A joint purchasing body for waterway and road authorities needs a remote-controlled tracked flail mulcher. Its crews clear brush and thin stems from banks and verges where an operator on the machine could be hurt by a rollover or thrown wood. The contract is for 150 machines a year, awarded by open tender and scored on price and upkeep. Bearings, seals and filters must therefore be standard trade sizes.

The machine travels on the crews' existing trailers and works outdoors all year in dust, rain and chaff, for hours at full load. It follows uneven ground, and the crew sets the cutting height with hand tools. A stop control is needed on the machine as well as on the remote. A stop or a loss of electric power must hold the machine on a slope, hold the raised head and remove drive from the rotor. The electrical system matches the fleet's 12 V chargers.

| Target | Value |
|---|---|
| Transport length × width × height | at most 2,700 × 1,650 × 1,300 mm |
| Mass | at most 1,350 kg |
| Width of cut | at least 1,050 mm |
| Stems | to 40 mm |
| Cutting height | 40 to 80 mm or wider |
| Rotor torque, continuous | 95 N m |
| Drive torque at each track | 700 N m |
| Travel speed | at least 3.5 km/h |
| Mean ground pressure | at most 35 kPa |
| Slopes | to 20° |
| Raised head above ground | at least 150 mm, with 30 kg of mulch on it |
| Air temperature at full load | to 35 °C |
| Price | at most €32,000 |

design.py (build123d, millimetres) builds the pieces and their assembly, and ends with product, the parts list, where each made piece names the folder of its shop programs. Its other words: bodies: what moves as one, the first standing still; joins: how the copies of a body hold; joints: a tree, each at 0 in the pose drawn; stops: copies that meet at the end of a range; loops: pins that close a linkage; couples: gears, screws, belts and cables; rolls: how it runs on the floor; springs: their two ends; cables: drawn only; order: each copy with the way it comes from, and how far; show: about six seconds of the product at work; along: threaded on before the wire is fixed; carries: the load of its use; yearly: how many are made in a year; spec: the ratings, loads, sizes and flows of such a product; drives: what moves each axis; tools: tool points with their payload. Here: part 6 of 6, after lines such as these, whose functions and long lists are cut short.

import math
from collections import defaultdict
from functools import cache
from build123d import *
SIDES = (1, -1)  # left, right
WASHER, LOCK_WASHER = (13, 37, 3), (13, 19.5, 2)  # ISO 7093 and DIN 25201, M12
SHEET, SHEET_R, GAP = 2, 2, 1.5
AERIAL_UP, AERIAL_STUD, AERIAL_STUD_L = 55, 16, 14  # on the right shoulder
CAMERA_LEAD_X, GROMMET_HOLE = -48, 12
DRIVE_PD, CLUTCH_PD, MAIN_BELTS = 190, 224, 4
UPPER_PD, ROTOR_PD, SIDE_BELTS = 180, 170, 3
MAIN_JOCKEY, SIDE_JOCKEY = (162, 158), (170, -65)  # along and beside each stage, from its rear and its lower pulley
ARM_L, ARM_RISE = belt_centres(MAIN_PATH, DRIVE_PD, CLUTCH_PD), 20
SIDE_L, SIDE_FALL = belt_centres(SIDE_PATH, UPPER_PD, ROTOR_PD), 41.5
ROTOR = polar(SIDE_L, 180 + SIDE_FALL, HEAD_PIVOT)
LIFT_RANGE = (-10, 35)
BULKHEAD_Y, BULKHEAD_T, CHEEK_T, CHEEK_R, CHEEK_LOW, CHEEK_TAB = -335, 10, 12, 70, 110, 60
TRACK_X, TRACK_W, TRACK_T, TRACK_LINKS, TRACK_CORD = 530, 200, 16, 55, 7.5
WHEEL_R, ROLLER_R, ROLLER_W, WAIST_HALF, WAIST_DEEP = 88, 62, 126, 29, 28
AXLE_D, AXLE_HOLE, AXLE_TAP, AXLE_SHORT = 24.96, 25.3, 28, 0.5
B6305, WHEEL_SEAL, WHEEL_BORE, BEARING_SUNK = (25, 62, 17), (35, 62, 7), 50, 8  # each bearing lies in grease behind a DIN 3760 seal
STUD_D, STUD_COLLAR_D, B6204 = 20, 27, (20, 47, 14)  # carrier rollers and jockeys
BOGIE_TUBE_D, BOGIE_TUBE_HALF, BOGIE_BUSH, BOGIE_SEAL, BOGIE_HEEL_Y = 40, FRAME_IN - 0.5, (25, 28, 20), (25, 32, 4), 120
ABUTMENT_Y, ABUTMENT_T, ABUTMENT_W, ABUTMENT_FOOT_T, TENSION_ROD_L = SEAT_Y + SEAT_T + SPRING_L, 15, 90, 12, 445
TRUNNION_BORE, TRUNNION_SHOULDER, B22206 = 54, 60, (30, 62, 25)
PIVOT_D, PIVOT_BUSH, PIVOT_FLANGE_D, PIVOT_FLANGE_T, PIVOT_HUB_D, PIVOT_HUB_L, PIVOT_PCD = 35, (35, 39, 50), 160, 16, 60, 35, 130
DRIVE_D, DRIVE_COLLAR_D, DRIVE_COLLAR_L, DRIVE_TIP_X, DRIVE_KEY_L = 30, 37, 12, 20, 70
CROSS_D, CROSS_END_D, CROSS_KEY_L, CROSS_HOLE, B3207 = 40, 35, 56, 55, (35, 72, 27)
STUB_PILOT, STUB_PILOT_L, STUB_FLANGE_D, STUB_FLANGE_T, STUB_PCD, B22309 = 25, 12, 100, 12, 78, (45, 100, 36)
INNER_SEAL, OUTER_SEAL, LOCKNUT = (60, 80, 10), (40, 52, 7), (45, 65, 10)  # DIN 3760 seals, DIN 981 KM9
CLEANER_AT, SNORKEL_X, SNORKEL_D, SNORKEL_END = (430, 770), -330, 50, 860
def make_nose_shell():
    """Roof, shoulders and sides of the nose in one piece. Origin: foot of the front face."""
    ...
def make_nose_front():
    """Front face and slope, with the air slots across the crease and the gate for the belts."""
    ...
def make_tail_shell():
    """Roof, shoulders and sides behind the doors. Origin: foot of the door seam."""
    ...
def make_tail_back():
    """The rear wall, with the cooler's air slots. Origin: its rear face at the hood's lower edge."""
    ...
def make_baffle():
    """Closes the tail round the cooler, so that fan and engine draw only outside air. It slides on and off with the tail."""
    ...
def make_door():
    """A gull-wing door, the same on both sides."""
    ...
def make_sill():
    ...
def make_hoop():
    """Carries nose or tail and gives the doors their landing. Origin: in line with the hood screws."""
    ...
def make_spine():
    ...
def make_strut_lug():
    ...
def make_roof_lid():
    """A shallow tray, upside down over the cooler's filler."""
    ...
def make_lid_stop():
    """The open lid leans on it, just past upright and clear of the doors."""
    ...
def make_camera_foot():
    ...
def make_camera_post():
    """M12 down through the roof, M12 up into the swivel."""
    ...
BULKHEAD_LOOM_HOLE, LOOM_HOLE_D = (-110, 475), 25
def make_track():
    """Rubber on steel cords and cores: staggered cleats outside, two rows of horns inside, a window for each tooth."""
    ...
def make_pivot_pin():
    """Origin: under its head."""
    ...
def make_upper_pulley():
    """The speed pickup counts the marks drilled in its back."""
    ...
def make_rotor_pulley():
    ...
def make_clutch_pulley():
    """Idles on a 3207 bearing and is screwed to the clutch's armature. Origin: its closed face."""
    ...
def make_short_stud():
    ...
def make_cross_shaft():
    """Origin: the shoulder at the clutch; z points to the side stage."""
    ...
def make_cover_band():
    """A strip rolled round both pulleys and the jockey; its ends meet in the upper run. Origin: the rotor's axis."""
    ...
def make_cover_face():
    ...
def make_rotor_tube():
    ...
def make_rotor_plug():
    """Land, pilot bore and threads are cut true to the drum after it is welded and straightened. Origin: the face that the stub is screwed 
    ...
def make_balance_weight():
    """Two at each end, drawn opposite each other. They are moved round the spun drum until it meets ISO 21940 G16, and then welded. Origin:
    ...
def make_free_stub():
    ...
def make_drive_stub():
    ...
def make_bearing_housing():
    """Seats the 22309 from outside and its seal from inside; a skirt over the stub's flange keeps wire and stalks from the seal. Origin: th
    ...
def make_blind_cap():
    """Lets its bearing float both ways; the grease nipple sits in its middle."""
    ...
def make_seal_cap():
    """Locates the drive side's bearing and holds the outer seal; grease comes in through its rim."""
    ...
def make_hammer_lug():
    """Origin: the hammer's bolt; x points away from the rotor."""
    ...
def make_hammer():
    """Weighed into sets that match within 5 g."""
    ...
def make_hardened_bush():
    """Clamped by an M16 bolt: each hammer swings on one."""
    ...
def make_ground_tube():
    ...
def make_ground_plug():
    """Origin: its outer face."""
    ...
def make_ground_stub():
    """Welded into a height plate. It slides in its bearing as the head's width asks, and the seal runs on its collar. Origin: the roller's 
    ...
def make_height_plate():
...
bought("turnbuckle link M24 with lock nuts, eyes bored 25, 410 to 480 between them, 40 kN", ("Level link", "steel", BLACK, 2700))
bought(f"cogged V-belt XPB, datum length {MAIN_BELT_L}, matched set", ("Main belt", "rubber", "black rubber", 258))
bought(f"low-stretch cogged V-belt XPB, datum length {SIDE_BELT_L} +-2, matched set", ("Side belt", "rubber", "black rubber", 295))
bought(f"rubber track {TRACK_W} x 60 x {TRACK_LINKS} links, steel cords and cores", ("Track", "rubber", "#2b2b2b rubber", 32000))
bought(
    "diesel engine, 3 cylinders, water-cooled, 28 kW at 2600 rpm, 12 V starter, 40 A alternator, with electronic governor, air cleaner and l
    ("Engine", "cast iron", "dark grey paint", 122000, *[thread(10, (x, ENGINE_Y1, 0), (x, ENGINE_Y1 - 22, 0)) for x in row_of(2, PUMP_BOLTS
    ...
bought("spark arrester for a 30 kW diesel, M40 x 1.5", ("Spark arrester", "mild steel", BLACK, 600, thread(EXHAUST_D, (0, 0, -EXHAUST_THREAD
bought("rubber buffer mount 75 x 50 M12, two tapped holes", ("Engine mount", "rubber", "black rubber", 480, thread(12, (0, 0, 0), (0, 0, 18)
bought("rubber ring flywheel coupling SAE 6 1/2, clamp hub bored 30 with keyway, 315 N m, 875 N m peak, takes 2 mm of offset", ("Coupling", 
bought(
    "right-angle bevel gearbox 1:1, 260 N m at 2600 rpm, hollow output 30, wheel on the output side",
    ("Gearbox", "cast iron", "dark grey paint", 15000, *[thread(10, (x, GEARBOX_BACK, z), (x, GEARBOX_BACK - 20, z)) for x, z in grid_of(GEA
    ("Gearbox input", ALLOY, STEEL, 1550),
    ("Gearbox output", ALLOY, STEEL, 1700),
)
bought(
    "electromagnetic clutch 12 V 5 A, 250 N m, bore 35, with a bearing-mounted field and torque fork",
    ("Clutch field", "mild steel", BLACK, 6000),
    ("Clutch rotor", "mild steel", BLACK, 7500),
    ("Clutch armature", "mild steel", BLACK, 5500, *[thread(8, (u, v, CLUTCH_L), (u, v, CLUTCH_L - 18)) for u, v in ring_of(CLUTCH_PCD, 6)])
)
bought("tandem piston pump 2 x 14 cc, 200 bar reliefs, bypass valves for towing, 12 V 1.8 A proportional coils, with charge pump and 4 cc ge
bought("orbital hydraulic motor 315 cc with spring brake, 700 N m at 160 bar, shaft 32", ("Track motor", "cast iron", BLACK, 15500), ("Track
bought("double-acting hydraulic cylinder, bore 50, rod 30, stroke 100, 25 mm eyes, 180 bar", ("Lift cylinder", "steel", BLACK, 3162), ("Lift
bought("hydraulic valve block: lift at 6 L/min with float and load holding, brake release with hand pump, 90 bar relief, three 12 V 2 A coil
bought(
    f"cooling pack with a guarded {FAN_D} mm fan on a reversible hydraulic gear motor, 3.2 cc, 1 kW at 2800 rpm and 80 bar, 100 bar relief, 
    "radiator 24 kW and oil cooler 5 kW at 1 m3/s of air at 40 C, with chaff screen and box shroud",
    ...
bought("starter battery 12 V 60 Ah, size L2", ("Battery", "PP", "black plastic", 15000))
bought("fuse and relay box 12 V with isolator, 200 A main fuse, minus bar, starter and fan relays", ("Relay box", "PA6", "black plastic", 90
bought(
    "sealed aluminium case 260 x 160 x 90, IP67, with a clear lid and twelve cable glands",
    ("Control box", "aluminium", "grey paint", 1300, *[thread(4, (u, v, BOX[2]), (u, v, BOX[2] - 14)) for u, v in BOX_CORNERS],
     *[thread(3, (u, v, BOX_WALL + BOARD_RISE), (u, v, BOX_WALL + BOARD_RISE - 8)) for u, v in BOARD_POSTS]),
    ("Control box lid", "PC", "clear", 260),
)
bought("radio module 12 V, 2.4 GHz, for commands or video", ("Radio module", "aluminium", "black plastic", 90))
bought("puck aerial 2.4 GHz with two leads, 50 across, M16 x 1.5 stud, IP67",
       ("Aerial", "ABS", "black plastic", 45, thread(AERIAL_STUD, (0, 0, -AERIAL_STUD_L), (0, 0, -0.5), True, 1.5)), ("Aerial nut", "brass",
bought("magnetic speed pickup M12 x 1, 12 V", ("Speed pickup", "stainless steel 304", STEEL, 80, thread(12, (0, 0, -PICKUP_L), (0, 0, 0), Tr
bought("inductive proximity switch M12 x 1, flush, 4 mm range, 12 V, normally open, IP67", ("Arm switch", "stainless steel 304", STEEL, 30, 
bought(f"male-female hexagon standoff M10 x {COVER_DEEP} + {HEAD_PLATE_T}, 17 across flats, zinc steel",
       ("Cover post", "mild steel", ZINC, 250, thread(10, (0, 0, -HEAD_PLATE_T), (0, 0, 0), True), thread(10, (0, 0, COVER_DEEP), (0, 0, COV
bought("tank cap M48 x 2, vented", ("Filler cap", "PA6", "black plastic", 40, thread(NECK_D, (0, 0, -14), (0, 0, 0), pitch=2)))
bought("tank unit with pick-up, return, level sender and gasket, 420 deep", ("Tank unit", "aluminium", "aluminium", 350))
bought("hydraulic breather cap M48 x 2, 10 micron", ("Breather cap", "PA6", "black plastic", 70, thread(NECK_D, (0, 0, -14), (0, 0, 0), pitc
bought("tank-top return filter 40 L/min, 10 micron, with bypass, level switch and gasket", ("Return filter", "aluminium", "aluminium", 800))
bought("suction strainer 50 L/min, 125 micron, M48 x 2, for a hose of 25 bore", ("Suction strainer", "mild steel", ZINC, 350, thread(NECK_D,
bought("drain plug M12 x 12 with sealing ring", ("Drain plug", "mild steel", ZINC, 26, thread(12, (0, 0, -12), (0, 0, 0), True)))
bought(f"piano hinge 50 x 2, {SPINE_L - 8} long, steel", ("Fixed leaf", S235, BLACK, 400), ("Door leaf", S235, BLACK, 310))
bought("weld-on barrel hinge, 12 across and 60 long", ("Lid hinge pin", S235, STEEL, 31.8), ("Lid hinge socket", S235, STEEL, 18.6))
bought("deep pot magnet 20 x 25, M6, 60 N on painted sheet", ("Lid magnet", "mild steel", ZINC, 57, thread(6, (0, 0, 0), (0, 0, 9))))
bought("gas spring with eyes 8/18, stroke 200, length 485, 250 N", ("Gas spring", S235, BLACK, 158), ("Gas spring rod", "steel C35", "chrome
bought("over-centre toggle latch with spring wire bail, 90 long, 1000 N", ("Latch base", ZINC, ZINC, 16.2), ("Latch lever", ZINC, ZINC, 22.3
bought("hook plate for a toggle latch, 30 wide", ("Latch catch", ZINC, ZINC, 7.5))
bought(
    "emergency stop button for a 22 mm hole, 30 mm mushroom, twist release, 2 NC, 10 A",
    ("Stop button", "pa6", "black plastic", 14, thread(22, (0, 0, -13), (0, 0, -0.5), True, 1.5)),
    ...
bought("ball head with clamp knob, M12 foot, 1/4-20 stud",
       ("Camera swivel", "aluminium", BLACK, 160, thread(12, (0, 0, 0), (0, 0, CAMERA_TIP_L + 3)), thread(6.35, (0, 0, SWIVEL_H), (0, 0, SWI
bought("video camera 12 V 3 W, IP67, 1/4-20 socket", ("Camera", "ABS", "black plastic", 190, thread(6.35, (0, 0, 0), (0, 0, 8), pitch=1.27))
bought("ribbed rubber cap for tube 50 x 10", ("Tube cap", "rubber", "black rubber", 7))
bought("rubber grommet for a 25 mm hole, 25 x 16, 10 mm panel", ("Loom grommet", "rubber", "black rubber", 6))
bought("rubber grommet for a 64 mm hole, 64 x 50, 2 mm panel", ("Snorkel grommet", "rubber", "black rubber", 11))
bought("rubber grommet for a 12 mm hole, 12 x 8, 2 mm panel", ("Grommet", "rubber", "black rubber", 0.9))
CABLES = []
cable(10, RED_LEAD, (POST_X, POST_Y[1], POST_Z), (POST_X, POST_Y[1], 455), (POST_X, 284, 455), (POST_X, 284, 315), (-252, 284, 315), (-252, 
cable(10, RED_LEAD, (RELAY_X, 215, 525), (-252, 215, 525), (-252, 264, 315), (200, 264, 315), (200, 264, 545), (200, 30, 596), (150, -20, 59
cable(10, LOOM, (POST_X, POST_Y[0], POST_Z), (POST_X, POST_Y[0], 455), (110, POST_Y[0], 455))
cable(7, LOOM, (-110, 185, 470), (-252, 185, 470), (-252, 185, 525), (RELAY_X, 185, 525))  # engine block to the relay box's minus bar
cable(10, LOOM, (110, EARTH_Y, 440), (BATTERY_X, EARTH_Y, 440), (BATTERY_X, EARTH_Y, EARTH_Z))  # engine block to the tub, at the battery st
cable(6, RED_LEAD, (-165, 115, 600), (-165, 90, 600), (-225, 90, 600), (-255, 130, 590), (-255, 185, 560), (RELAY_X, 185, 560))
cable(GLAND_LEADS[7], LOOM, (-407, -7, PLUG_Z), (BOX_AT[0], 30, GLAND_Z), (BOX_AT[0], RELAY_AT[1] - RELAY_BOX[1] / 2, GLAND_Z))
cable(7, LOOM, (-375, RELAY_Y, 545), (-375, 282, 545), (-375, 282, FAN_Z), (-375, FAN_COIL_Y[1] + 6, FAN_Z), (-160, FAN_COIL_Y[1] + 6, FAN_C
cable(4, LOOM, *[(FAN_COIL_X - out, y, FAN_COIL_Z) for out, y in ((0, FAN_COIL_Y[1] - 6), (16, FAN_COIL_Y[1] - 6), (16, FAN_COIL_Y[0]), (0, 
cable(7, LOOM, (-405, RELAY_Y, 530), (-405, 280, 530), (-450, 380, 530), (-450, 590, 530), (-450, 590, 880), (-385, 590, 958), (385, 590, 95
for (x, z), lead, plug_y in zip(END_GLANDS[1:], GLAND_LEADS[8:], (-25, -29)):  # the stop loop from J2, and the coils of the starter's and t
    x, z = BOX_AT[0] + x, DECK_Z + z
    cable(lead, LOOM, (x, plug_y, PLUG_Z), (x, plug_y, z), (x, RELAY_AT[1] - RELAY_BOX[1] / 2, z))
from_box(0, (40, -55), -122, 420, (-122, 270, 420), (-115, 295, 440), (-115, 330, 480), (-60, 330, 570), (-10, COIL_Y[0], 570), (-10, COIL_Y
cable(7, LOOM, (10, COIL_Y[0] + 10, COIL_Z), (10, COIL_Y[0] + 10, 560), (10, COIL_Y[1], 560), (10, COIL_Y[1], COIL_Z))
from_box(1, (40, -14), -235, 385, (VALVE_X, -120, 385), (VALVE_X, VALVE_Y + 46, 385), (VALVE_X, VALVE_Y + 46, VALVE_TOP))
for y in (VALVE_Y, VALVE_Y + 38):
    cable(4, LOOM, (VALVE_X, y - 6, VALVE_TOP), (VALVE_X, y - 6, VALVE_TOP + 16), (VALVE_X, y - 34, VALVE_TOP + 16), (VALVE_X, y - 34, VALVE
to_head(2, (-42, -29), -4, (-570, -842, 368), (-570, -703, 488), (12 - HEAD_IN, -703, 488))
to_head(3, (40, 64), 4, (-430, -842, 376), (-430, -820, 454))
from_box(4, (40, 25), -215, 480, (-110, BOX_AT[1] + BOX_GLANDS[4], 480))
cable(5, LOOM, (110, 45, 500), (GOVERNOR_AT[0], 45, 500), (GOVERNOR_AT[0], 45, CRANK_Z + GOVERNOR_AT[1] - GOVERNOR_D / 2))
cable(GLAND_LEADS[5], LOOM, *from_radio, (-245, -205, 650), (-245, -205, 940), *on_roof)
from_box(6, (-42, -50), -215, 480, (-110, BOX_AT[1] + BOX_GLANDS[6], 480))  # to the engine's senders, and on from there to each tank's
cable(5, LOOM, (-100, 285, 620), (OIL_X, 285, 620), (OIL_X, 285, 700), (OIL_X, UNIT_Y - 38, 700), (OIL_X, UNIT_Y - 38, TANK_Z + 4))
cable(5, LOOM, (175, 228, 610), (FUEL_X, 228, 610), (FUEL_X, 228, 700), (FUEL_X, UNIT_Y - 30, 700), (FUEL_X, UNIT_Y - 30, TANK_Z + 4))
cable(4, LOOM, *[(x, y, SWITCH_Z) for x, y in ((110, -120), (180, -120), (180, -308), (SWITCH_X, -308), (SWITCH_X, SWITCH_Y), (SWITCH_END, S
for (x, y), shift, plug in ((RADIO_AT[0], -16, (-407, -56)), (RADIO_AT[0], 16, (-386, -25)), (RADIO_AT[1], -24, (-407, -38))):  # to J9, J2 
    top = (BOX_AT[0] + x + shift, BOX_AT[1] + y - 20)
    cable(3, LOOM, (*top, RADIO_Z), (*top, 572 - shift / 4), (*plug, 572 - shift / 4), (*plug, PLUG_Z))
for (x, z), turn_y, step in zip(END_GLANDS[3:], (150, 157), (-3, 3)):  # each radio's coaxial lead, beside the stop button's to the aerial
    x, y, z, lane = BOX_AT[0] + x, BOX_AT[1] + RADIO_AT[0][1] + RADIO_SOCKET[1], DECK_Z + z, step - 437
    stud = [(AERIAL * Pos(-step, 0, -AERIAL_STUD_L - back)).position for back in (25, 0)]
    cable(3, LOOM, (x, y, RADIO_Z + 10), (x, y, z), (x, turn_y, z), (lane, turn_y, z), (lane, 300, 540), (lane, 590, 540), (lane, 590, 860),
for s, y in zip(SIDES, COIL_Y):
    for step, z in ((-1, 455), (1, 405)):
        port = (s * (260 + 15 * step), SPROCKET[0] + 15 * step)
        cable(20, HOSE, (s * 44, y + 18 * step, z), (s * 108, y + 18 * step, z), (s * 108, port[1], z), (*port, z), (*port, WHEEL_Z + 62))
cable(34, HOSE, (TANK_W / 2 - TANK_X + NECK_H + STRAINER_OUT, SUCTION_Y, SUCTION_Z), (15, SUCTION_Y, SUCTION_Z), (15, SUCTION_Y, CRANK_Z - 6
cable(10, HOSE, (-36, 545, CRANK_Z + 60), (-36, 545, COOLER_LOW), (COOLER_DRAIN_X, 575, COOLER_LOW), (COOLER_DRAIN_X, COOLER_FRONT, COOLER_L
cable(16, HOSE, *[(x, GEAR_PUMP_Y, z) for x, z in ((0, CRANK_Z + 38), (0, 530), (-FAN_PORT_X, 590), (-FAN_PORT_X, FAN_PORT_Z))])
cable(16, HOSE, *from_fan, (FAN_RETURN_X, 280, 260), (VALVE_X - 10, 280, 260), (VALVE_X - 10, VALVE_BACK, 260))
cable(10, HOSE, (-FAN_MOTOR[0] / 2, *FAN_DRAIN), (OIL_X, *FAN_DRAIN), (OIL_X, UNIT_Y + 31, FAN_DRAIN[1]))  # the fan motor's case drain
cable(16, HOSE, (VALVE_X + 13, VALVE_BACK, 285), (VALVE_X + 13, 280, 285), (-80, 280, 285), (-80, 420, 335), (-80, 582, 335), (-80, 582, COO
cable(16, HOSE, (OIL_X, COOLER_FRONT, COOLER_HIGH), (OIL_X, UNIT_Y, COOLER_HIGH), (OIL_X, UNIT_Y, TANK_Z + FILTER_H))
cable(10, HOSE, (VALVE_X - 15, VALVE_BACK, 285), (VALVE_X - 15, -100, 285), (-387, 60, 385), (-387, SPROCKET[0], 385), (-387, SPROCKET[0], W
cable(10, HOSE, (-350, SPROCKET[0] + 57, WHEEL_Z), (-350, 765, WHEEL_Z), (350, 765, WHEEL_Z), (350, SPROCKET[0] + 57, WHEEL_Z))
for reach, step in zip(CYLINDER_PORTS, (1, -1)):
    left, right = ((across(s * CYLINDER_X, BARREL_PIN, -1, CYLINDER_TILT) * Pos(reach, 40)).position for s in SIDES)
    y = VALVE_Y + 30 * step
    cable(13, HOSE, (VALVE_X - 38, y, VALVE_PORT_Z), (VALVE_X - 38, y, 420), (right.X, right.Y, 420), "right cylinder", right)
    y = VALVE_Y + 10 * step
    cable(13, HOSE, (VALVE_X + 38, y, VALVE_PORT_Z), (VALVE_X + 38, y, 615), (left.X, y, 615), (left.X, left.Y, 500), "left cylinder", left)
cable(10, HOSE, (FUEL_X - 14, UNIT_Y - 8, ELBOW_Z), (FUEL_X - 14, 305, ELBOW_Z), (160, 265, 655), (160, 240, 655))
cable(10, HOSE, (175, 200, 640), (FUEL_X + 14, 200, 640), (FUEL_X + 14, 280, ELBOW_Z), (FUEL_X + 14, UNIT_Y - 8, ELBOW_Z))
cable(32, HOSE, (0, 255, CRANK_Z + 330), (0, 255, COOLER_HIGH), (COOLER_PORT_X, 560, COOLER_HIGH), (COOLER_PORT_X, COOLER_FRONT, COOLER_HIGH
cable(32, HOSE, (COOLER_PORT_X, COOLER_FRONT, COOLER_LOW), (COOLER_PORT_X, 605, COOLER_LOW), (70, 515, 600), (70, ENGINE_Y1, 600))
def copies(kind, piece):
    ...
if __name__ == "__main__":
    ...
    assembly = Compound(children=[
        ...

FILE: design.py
        *copies("Short stud", make_short_stud()),  # Short stud
        *copies("Ground tube", make_ground_tube()),  # Ground tube
        *copies("Ground plug", make_ground_plug()),  # Ground plug
        *copies("Ground stub", make_ground_stub()),  # Ground stub
        *copies("Height plate", make_height_plate()),  # Height plate
        *copies("Rotor tube", make_rotor_tube()),  # Rotor tube
        *copies("Rotor plug", make_rotor_plug()),  # Rotor plug
        *copies("Hammer lug", make_hammer_lug()),  # Hammer lug
        *copies("Balance weight", make_balance_weight()),  # Balance weight
        *copies("Hammer", make_hammer()),  # Hammer
        *copies("Hardened bush", make_hardened_bush()),  # Hardened bush
        *copies("Free stub", make_free_stub()),  # Free stub
        *copies("Bearing housing", make_bearing_housing()),  # Bearing housing
        *copies("Blind cap", make_blind_cap()),  # Blind cap
        *copies("Drive stub", make_drive_stub()),  # Drive stub
        *copies("Seal cap", make_seal_cap()),  # Seal cap
        *copies("Cross shaft", make_cross_shaft()),  # Cross shaft
        *copies("Clutch pulley", make_clutch_pulley()),  # Clutch pulley
        *copies("Rotor pulley", make_rotor_pulley()),  # Rotor pulley
        *copies("Upper pulley", make_upper_pulley()),  # Upper pulley
        *copies("Cover band", make_cover_band()),  # Cover band
        *copies("Cover face", make_cover_face()),  # Cover face
        *copies("Pivot pin", make_pivot_pin()),  # Pivot pin
        *copies("Hoop", make_hoop()),  # Hoop
        *copies("Spine", make_spine()),  # Spine
        *copies("Sill", make_sill()),  # Sill
        *copies("Strut lug", make_strut_lug()),  # Strut lug
        *copies("Door", make_door()),  # Door
        *copies("Nose shell", make_nose_shell()),  # Nose shell
        *copies("Nose front", make_nose_front()),  # Nose front
        *copies("Camera foot", make_camera_foot()),  # Camera foot
        *copies("Camera post", make_camera_post()),  # Camera post
        *copies("Tail shell", make_tail_shell()),  # Tail shell
        *copies("Roof lid", make_roof_lid()),  # Roof lid
        *copies("Lid stop", make_lid_stop()),  # Lid stop
        *copies("Tail back", make_tail_back()),  # Tail back
        *copies("Baffle", make_baffle()),  # Baffle
        *copies("6204 inner ring", make_inner_ring(*B6204)),  # 6204 inner ring
        *copies("6204 outer ring", make_outer_ring(*B6204)),  # 6204 outer ring
        *copies("6305 inner ring", make_inner_ring(*B6305)),  # 6305 inner ring
        *copies("6305 outer ring", make_outer_ring(*B6305)),  # 6305 outer ring
        *copies("Wheel seal", make_shaft_seal(*WHEEL_SEAL)),  # Wheel seal

        *copies("Bogie bush", make_ring(*BOGIE_BUSH)),  # Bogie bush
        *copies("Bogie seal", make_shaft_seal(AXLE_D, *BOGIE_SEAL[1:])),  # Bogie seal
        *copies("Tension rod", make_screw(f"ROD M20x{TENSION_ROD_L}")),  # Tension rod
        *copies("Large washer", make_ring(*WASHER)),  # Large washer
        *copies("UCF205 inner ring", make_flange_ring(205)),  # UCF205 inner ring
        *copies("UCF205 housing", make_flange_housing(205)),  # UCF205 housing
        *copies("Track motor", make_motor_case()),  # Track motor
        *copies("Track motor shaft", make_motor_shaft()),  # Track motor shaft
        *copies("Gearbox", make_gearbox_case()),  # Gearbox
        *copies("Gearbox input", make_gearbox_input()),  # Gearbox input
        *copies("Gearbox output", make_gearbox_output()),  # Gearbox output
        *copies("Coupling", make_coupling()),  # Coupling
        *copies("Loom grommet", make_grommet(LOOM_HOLE_D, BULKHEAD_T, 16)),  # Loom grommet
        *copies("Lift cylinder", make_cylinder_barrel()),  # Lift cylinder
        *copies("Lift piston", make_cylinder_rod()),  # Lift piston
        *copies("Level link", make_level_link()),  # Level link
        *copies("Lock pin", make_lock_pin()),  # Lock pin
        *copies("Arm switch", make_arm_switch()),  # Arm switch
        *copies("Tube cap", make_tube_cap()),  # Tube cap
        *copies("Pivot bush", make_ring(*PIVOT_BUSH)),  # Pivot bush
        *copies("Grease nipple", make_grease_nipple()),  # Grease nipple
        *copies("22206 inner ring", make_inner_ring(*B22206)),  # 22206 inner ring
        *copies("22206 outer ring", make_outer_ring(*B22206)),  # 22206 outer ring
        *copies("Bore circlip", make_bore_clip()),  # Bore circlip
        *copies("Key 8x7", make_key(DRIVE_D, DRIVE_KEY_L)),  # Key 8x7
        *copies("Lock washer", make_ring(*LOCK_WASHER)),  # Lock washer
        *copies("Circlip 20", make_circlip(20)),  # Circlip 20
        *copies("Track", make_track()),  # Track
        *copies("Tank unit", make_tank_unit()),  # Tank unit
        *copies("Filler cap", make_filler_cap()),  # Filler cap
        *copies("Breather cap", make_breather_cap()),  # Breather cap
        *copies("Return filter", make_return_filter()),  # Return filter
        *copies("Suction strainer", make_suction_strainer()),  # Suction strainer
        *copies("Drain plug", make_screw("ISO4017 M12x12")),  # Drain plug
        *copies("Engine", make_engine()),  # Engine
        *copies("Crankshaft", make_crankshaft()),  # Crankshaft
        *copies("Governor", make_governor()),  # Governor
        *copies("Air cleaner", make_air_cleaner()),  # Air cleaner
        *copies("Silencer", make_silencer()),  # Silencer
        *copies("Exhaust lagging", make_exhaust_lagging()),  # Exhaust lagging
        *copies("Spark arrester", make_spark_arrester()),  # Spark arrester
        *copies("Pump", make_pump_case()),  # Pump
        *copies("Pump shaft", make_pump_shaft()),  # Pump shaft
        *copies("Engine mount", make_engine_mount()),  # Engine mount
        *copies("Valve block", make_valve_block()),  # Valve block
        *copies("Battery", make_battery()),  # Battery
        *copies("Cooler", make_cooler()),  # Cooler
        *copies("Fan motor", make_fan_motor()),  # Fan motor
        *copies("Fan", make_fan()),  # Fan
        *copies("Relay box", make_relay_box()),  # Relay box
        *copies("Control box", make_box_base()),  # Control box
        *copies("Radio module", make_radio()),  # Radio module
        *copies("Control box lid", make_box_lid()),  # Control box lid
        *copies("Weld nut", make_weld_nut()),  # Weld nut
        *copies("Inner seal", make_shaft_seal(*INNER_SEAL)),  # Inner seal
        *copies("22309 inner ring", make_inner_ring(*B22309, 4)),  # 22309 inner ring
        *copies("22309 outer ring", make_outer_ring(*B22309, 4)),  # 22309 outer ring
        *copies("Bearing nut", make_locknut()),  # Bearing nut
        *copies("Outer seal", make_shaft_seal(*OUTER_SEAL)),  # Outer seal
        *copies("F208 housing", make_flange_housing(208)),  # F208 housing
        *copies("F208 inner ring", make_flange_ring(208)),  # F208 inner ring
        *copies("Clutch rotor", make_clutch_rotor()),  # Clutch rotor
        *copies("Clutch armature", make_clutch_armature()),  # Clutch armature
        *copies("3207 inner ring", make_inner_ring(*B3207)),  # 3207 inner ring
        *copies("3207 outer ring", make_outer_ring(*B3207)),  # 3207 outer ring
        *copies("Side belt", make_belt(SIDE_L, ROTOR_PD, UPPER_PD, SIDE_JOCKEY)),  # Side belt
        *copies("Clutch field", make_clutch_field()),  # Clutch field
        *copies("Key 10x8", make_key(CROSS_END_D, CROSS_KEY_L)),  # Key 10x8
        *copies("Speed pickup", make_pickup()),  # Speed pickup
        *copies("Cover post", make_cover_post()),  # Cover post
        *copies("Circlip 35", make_circlip(35)),  # Circlip 35
        *copies("Main belt", make_belt(ARM_L, DRIVE_PD, CLUTCH_PD, MAIN_JOCKEY)),  # Main belt
        *copies("Door leaf", make_door_leaf()),  # Door leaf
        *copies("Latch catch", make_latch_catch()),  # Latch catch
        *copies("Fixed leaf", make_fixed_leaf()),  # Fixed leaf
        *copies("Rivet", make_rivet()),  # Rivet
        *copies("Gas spring", make_strut_tube()),  # Gas spring
        *copies("Gas spring rod", make_strut_rod()),  # Gas spring rod
        *copies("Latch base", make_latch_base()),  # Latch base
        *copies("Latch lever", make_latch_lever()),  # Latch lever
        *copies("Latch bail", make_latch_bail()),  # Latch bail
        *copies("Grommet", make_grommet(GROMMET_HOLE, SHEET, 8)),  # Grommet
        *copies("Camera swivel", make_camera_swivel()),  # Camera swivel
        *copies("Camera", make_camera()),  # Camera
        *copies("Snorkel grommet", make_grommet(SNORKEL_D + 14, SHEET, SNORKEL_D)),  # Snorkel grommet
        *copies("Aerial", make_aerial()),  # Aerial
        *copies("Aerial nut", make_ring(AERIAL_STUD, 23, 5)),  # Aerial nut
        *copies("Lid magnet", make_lid_magnet()),  # Lid magnet
        *copies("Lid hinge pin", make_bullet_pin()),  # Lid hinge pin
        *copies("Lid hinge socket", make_bullet_socket()),  # Lid hinge socket
        *copies("Stop button", make_stop_body()),  # Stop button
        *copies("Stop button head", make_stop_head()),  # Stop button head
        *copies("Stop button nut", make_ring(22, 29, 6)),  # Stop button nut
        *copies("Stop button contacts", make_stop_contacts()),  # Stop button contacts
        *copies("Hex bolt M12x30", make_screw("ISO4017 M12x30")),  # Hex bolt M12x30
        *copies("Hex bolt M12x35", make_screw("ISO4017 M12x35")),  # Hex bolt M12x35
        *copies("Nut M20", make_nut("ISO4032 M20")),  # Nut M20
        *copies("Hex bolt M12x25", make_screw("ISO4017 M12x25")),  # Hex bolt M12x25
        *copies("Hex bolt M10x45", make_screw("ISO4017 M10x45")),  # Hex bolt M10x45
        *copies("Set screw M6x6", make_screw("ISO4026 M6x6")),  # Set screw M6x6
        *copies("Button screw M10x35", make_screw("ISO7380 M10x35")),  # Button screw M10x35
        *copies("Lock nut M10", make_nut("ISO7040 M10")),  # Lock nut M10
        *copies("Cap screw M10x45", make_screw("ISO4762 M10x45")),  # Cap screw M10x45
        *copies("Hex bolt M10x25", make_screw("ISO4017 M10x25")),  # Hex bolt M10x25
        *copies("Hex bolt M10x80", make_screw("ISO4017 M10x80")),  # Hex bolt M10x80
        *copies("Hex bolt M10x100", make_screw("ISO4017 M10x100")),  # Hex bolt M10x100
        *copies("Nut M10", make_nut("ISO4032 M10")),  # Nut M10
        *copies("Hex bolt M14x50", make_screw("ISO4017 M14x50")),  # Hex bolt M14x50
        *copies("Lock nut M14", make_nut("ISO7040 M14")),  # Lock nut M14
        *copies("Cap screw M5x12", make_screw("ISO4762 M5x12")),  # Cap screw M5x12
        *copies("Hex bolt M6x10", make_screw("ISO4017 M6x10")),  # Hex bolt M6x10
        *copies("Cap screw M10x30", make_screw("ISO4762 M10x30")),  # Cap screw M10x30
        *copies("Hex bolt M12x20", make_screw("ISO4017 M12x20")),  # Hex bolt M12x20
        *copies("Cap screw M6x20", make_screw("ISO4762 M6x20")),  # Cap screw M6x20
        *copies("Hex bolt M6x12", make_screw("ISO4017 M6x12")),  # Hex bolt M6x12
        *copies("Button screw M6x10", make_screw("ISO7380 M6x10")),  # Button screw M6x10
        *copies("Button screw M3x8", make_screw("ISO7380 M3x8")),  # Button screw M3x8
        *copies("Cap screw M4x25", make_screw("ISO4762 M4x25")),  # Cap screw M4x25
        *copies("Hex bolt M10x20", make_screw("ISO4017 M10x20")),  # Hex bolt M10x20
        *copies("Hex bolt M16x80", make_screw("ISO4017 M16x80")),  # Hex bolt M16x80
        *copies("Lock nut M16", make_nut("ISO7040 M16")),  # Lock nut M16
        *copies("Cap screw M6x25", make_screw("ISO4762 M6x25")),  # Cap screw M6x25
        *copies("Hex bolt M14x45", make_screw("ISO4017 M14x45")),  # Hex bolt M14x45
        *copies("Set screw M8x8", make_screw("ISO4026 M8x8")),  # Set screw M8x8
        *copies("Cap screw M8x60", make_screw("ISO4762 M8x60")),  # Cap screw M8x60
        *copies("Cap screw M8x16", make_screw("ISO4762 M8x16")),  # Cap screw M8x16
        *copies("Cap screw M8x20", make_screw("ISO4762 M8x20")),  # Cap screw M8x20
        *copies("Nut M8", make_nut("ISO4032 M8")),  # Nut M8
        *copies("Hex bolt M8x35", make_screw("ISO4017 M8x35")),  # Hex bolt M8x35
        *copies("Lock nut M8", make_nut("ISO7040 M8")),  # Lock nut M8
        *copies("Button screw M5x10", make_screw("ISO7380 M5x10")),  # Button screw M5x10
        *copies("Lock nut M12", make_nut("ISO7040 M12")),  # Lock nut M12
    ])

TRACK_TURN = round(math.degrees(600 / (WHEEL_R + TRACK_CORD)))  # of the sprockets, for 600 mm of ground

product = {
    "name": "Remote-controlled tracked flail mulcher",
    "yearly": 150,
    "pieces": PIECES,
    "bodies": BODIES,
    "joins": JOINS,
    "joints": JOINTS,
    "stops": STOPS,
    "loops": LOOPS,
    "couples": COUPLES,
    "springs": SPRINGS,
    "drives": DRIVES,
    "tools": [{"on": "Rotor tube-1", "at": (0, *ROTOR), "payload_kg": 30}],  # mulch lying on the head
    "rolls": {"along": AHEAD, "wheels": [["ground roller", "Ground tube-1"]]},
    "order": ORDER,

    # 12 V main rail: 60 Ah battery and 40 A alternator, through the relay box's isolator and 200 A fuse; 25 mm2 leads.
    #   Starter 200 A by its relay and the red lead, earthed through the engine. The fan motor's bypass and reversing coils, 1.5 A each, by two relays and their own lead; without current it cools at full speed.
    #   Fan coils and board return to the relay box's minus bar, and by a 10 mm2 lead to the engine. A 25 mm2 lead bridges the rubber mounts to a masked spot on the tub.
    # 12 V board rail: 25 A fuse, 4 mm2 pair from the relay box to J1, an XT60 plug of 30 A. Command radio (J9) and video radio (J10) take 0.7 A of it.
    # Each radio has a coaxial lead to the aerial outside the hood.
    # 12 V coil rail, 20 A: behind relays K1 and K2 in series, which both drop when the stop button (J2, by way of the relay box) or the command radio's stop contact (J2) opens.
    #   Before each start the controller closes each relay alone and reads the rail: if it is live, the other has stuck, and the engine stays off.
    #   Every coil is switched on its plus side, so that a lead chafed to the chassis can't start it.
    #   Track motors: four pump coils of 1.8 A, MOSFETs at J3, pump loom. Without current the pumps centre.
    #   Lift cylinders and track brakes: three valve coils of 2 A, MOSFETs at J4, valve loom; raise and lower together float the arms. Without current the load holds and the brakes set.
    #   Engine: fuel solenoid 1 A and governor 2 A (its pulse width sets the speed), MOSFETs at J5, engine loom. Starter and fan relays, 0.15 A each: MOSFETs at J5, their own lead to the relay box.
    #   Rotor: clutch 5 A, MOSFET at J6, lead along the right arm.
    # 5 V and 3.3 V, 50 mA, made on the board: controller, tilt sensor, senders for oil pressure, coolant and both tanks (J7, sender loom by way of the engine), speed pickup (J8).
    # The arm switch takes 12 V from the board rail by the sender loom (J7).
    "cables": CABLES,
    "show": [
        {"move": {"arms": 30, "fan": 720}, "seconds": 1},
        {"move": {"arms": 0, "rotor": 720, "fan": 1440}, "seconds": 1},
        {"move": {"roll": 600, "left sprocket": TRACK_TURN, "right sprocket": TRACK_TURN, "rotor": 3600, "fan": 2880}, "seconds": 2.5, "steady": True},
        {"move": {"arms": 25, "rotor": 4680, "fan": 3600}, "seconds": 1.2},
    ],
    "carries": [{"on": ["Head roof-1"], "newtons": 300}],
    "spec": {
        "size": [1485, 2440, 1140],
        "grams": 1100000,
        "volts": 12,
        "work": [{"drive": "arms", "by": "fluid", "out": "arms", "travel": LIFT_RANGE[1] - LIFT_RANGE[0], "newtons": 200000, "rated": 2600000}],  # N mm, for the mulch on the head
        "loads": [{"joint": "rotor", "newton_metres": 95}, *[{"joint": f"{HAND[s]} sprocket", "newton_metres": 700} for s in SIDES]],
    },
}
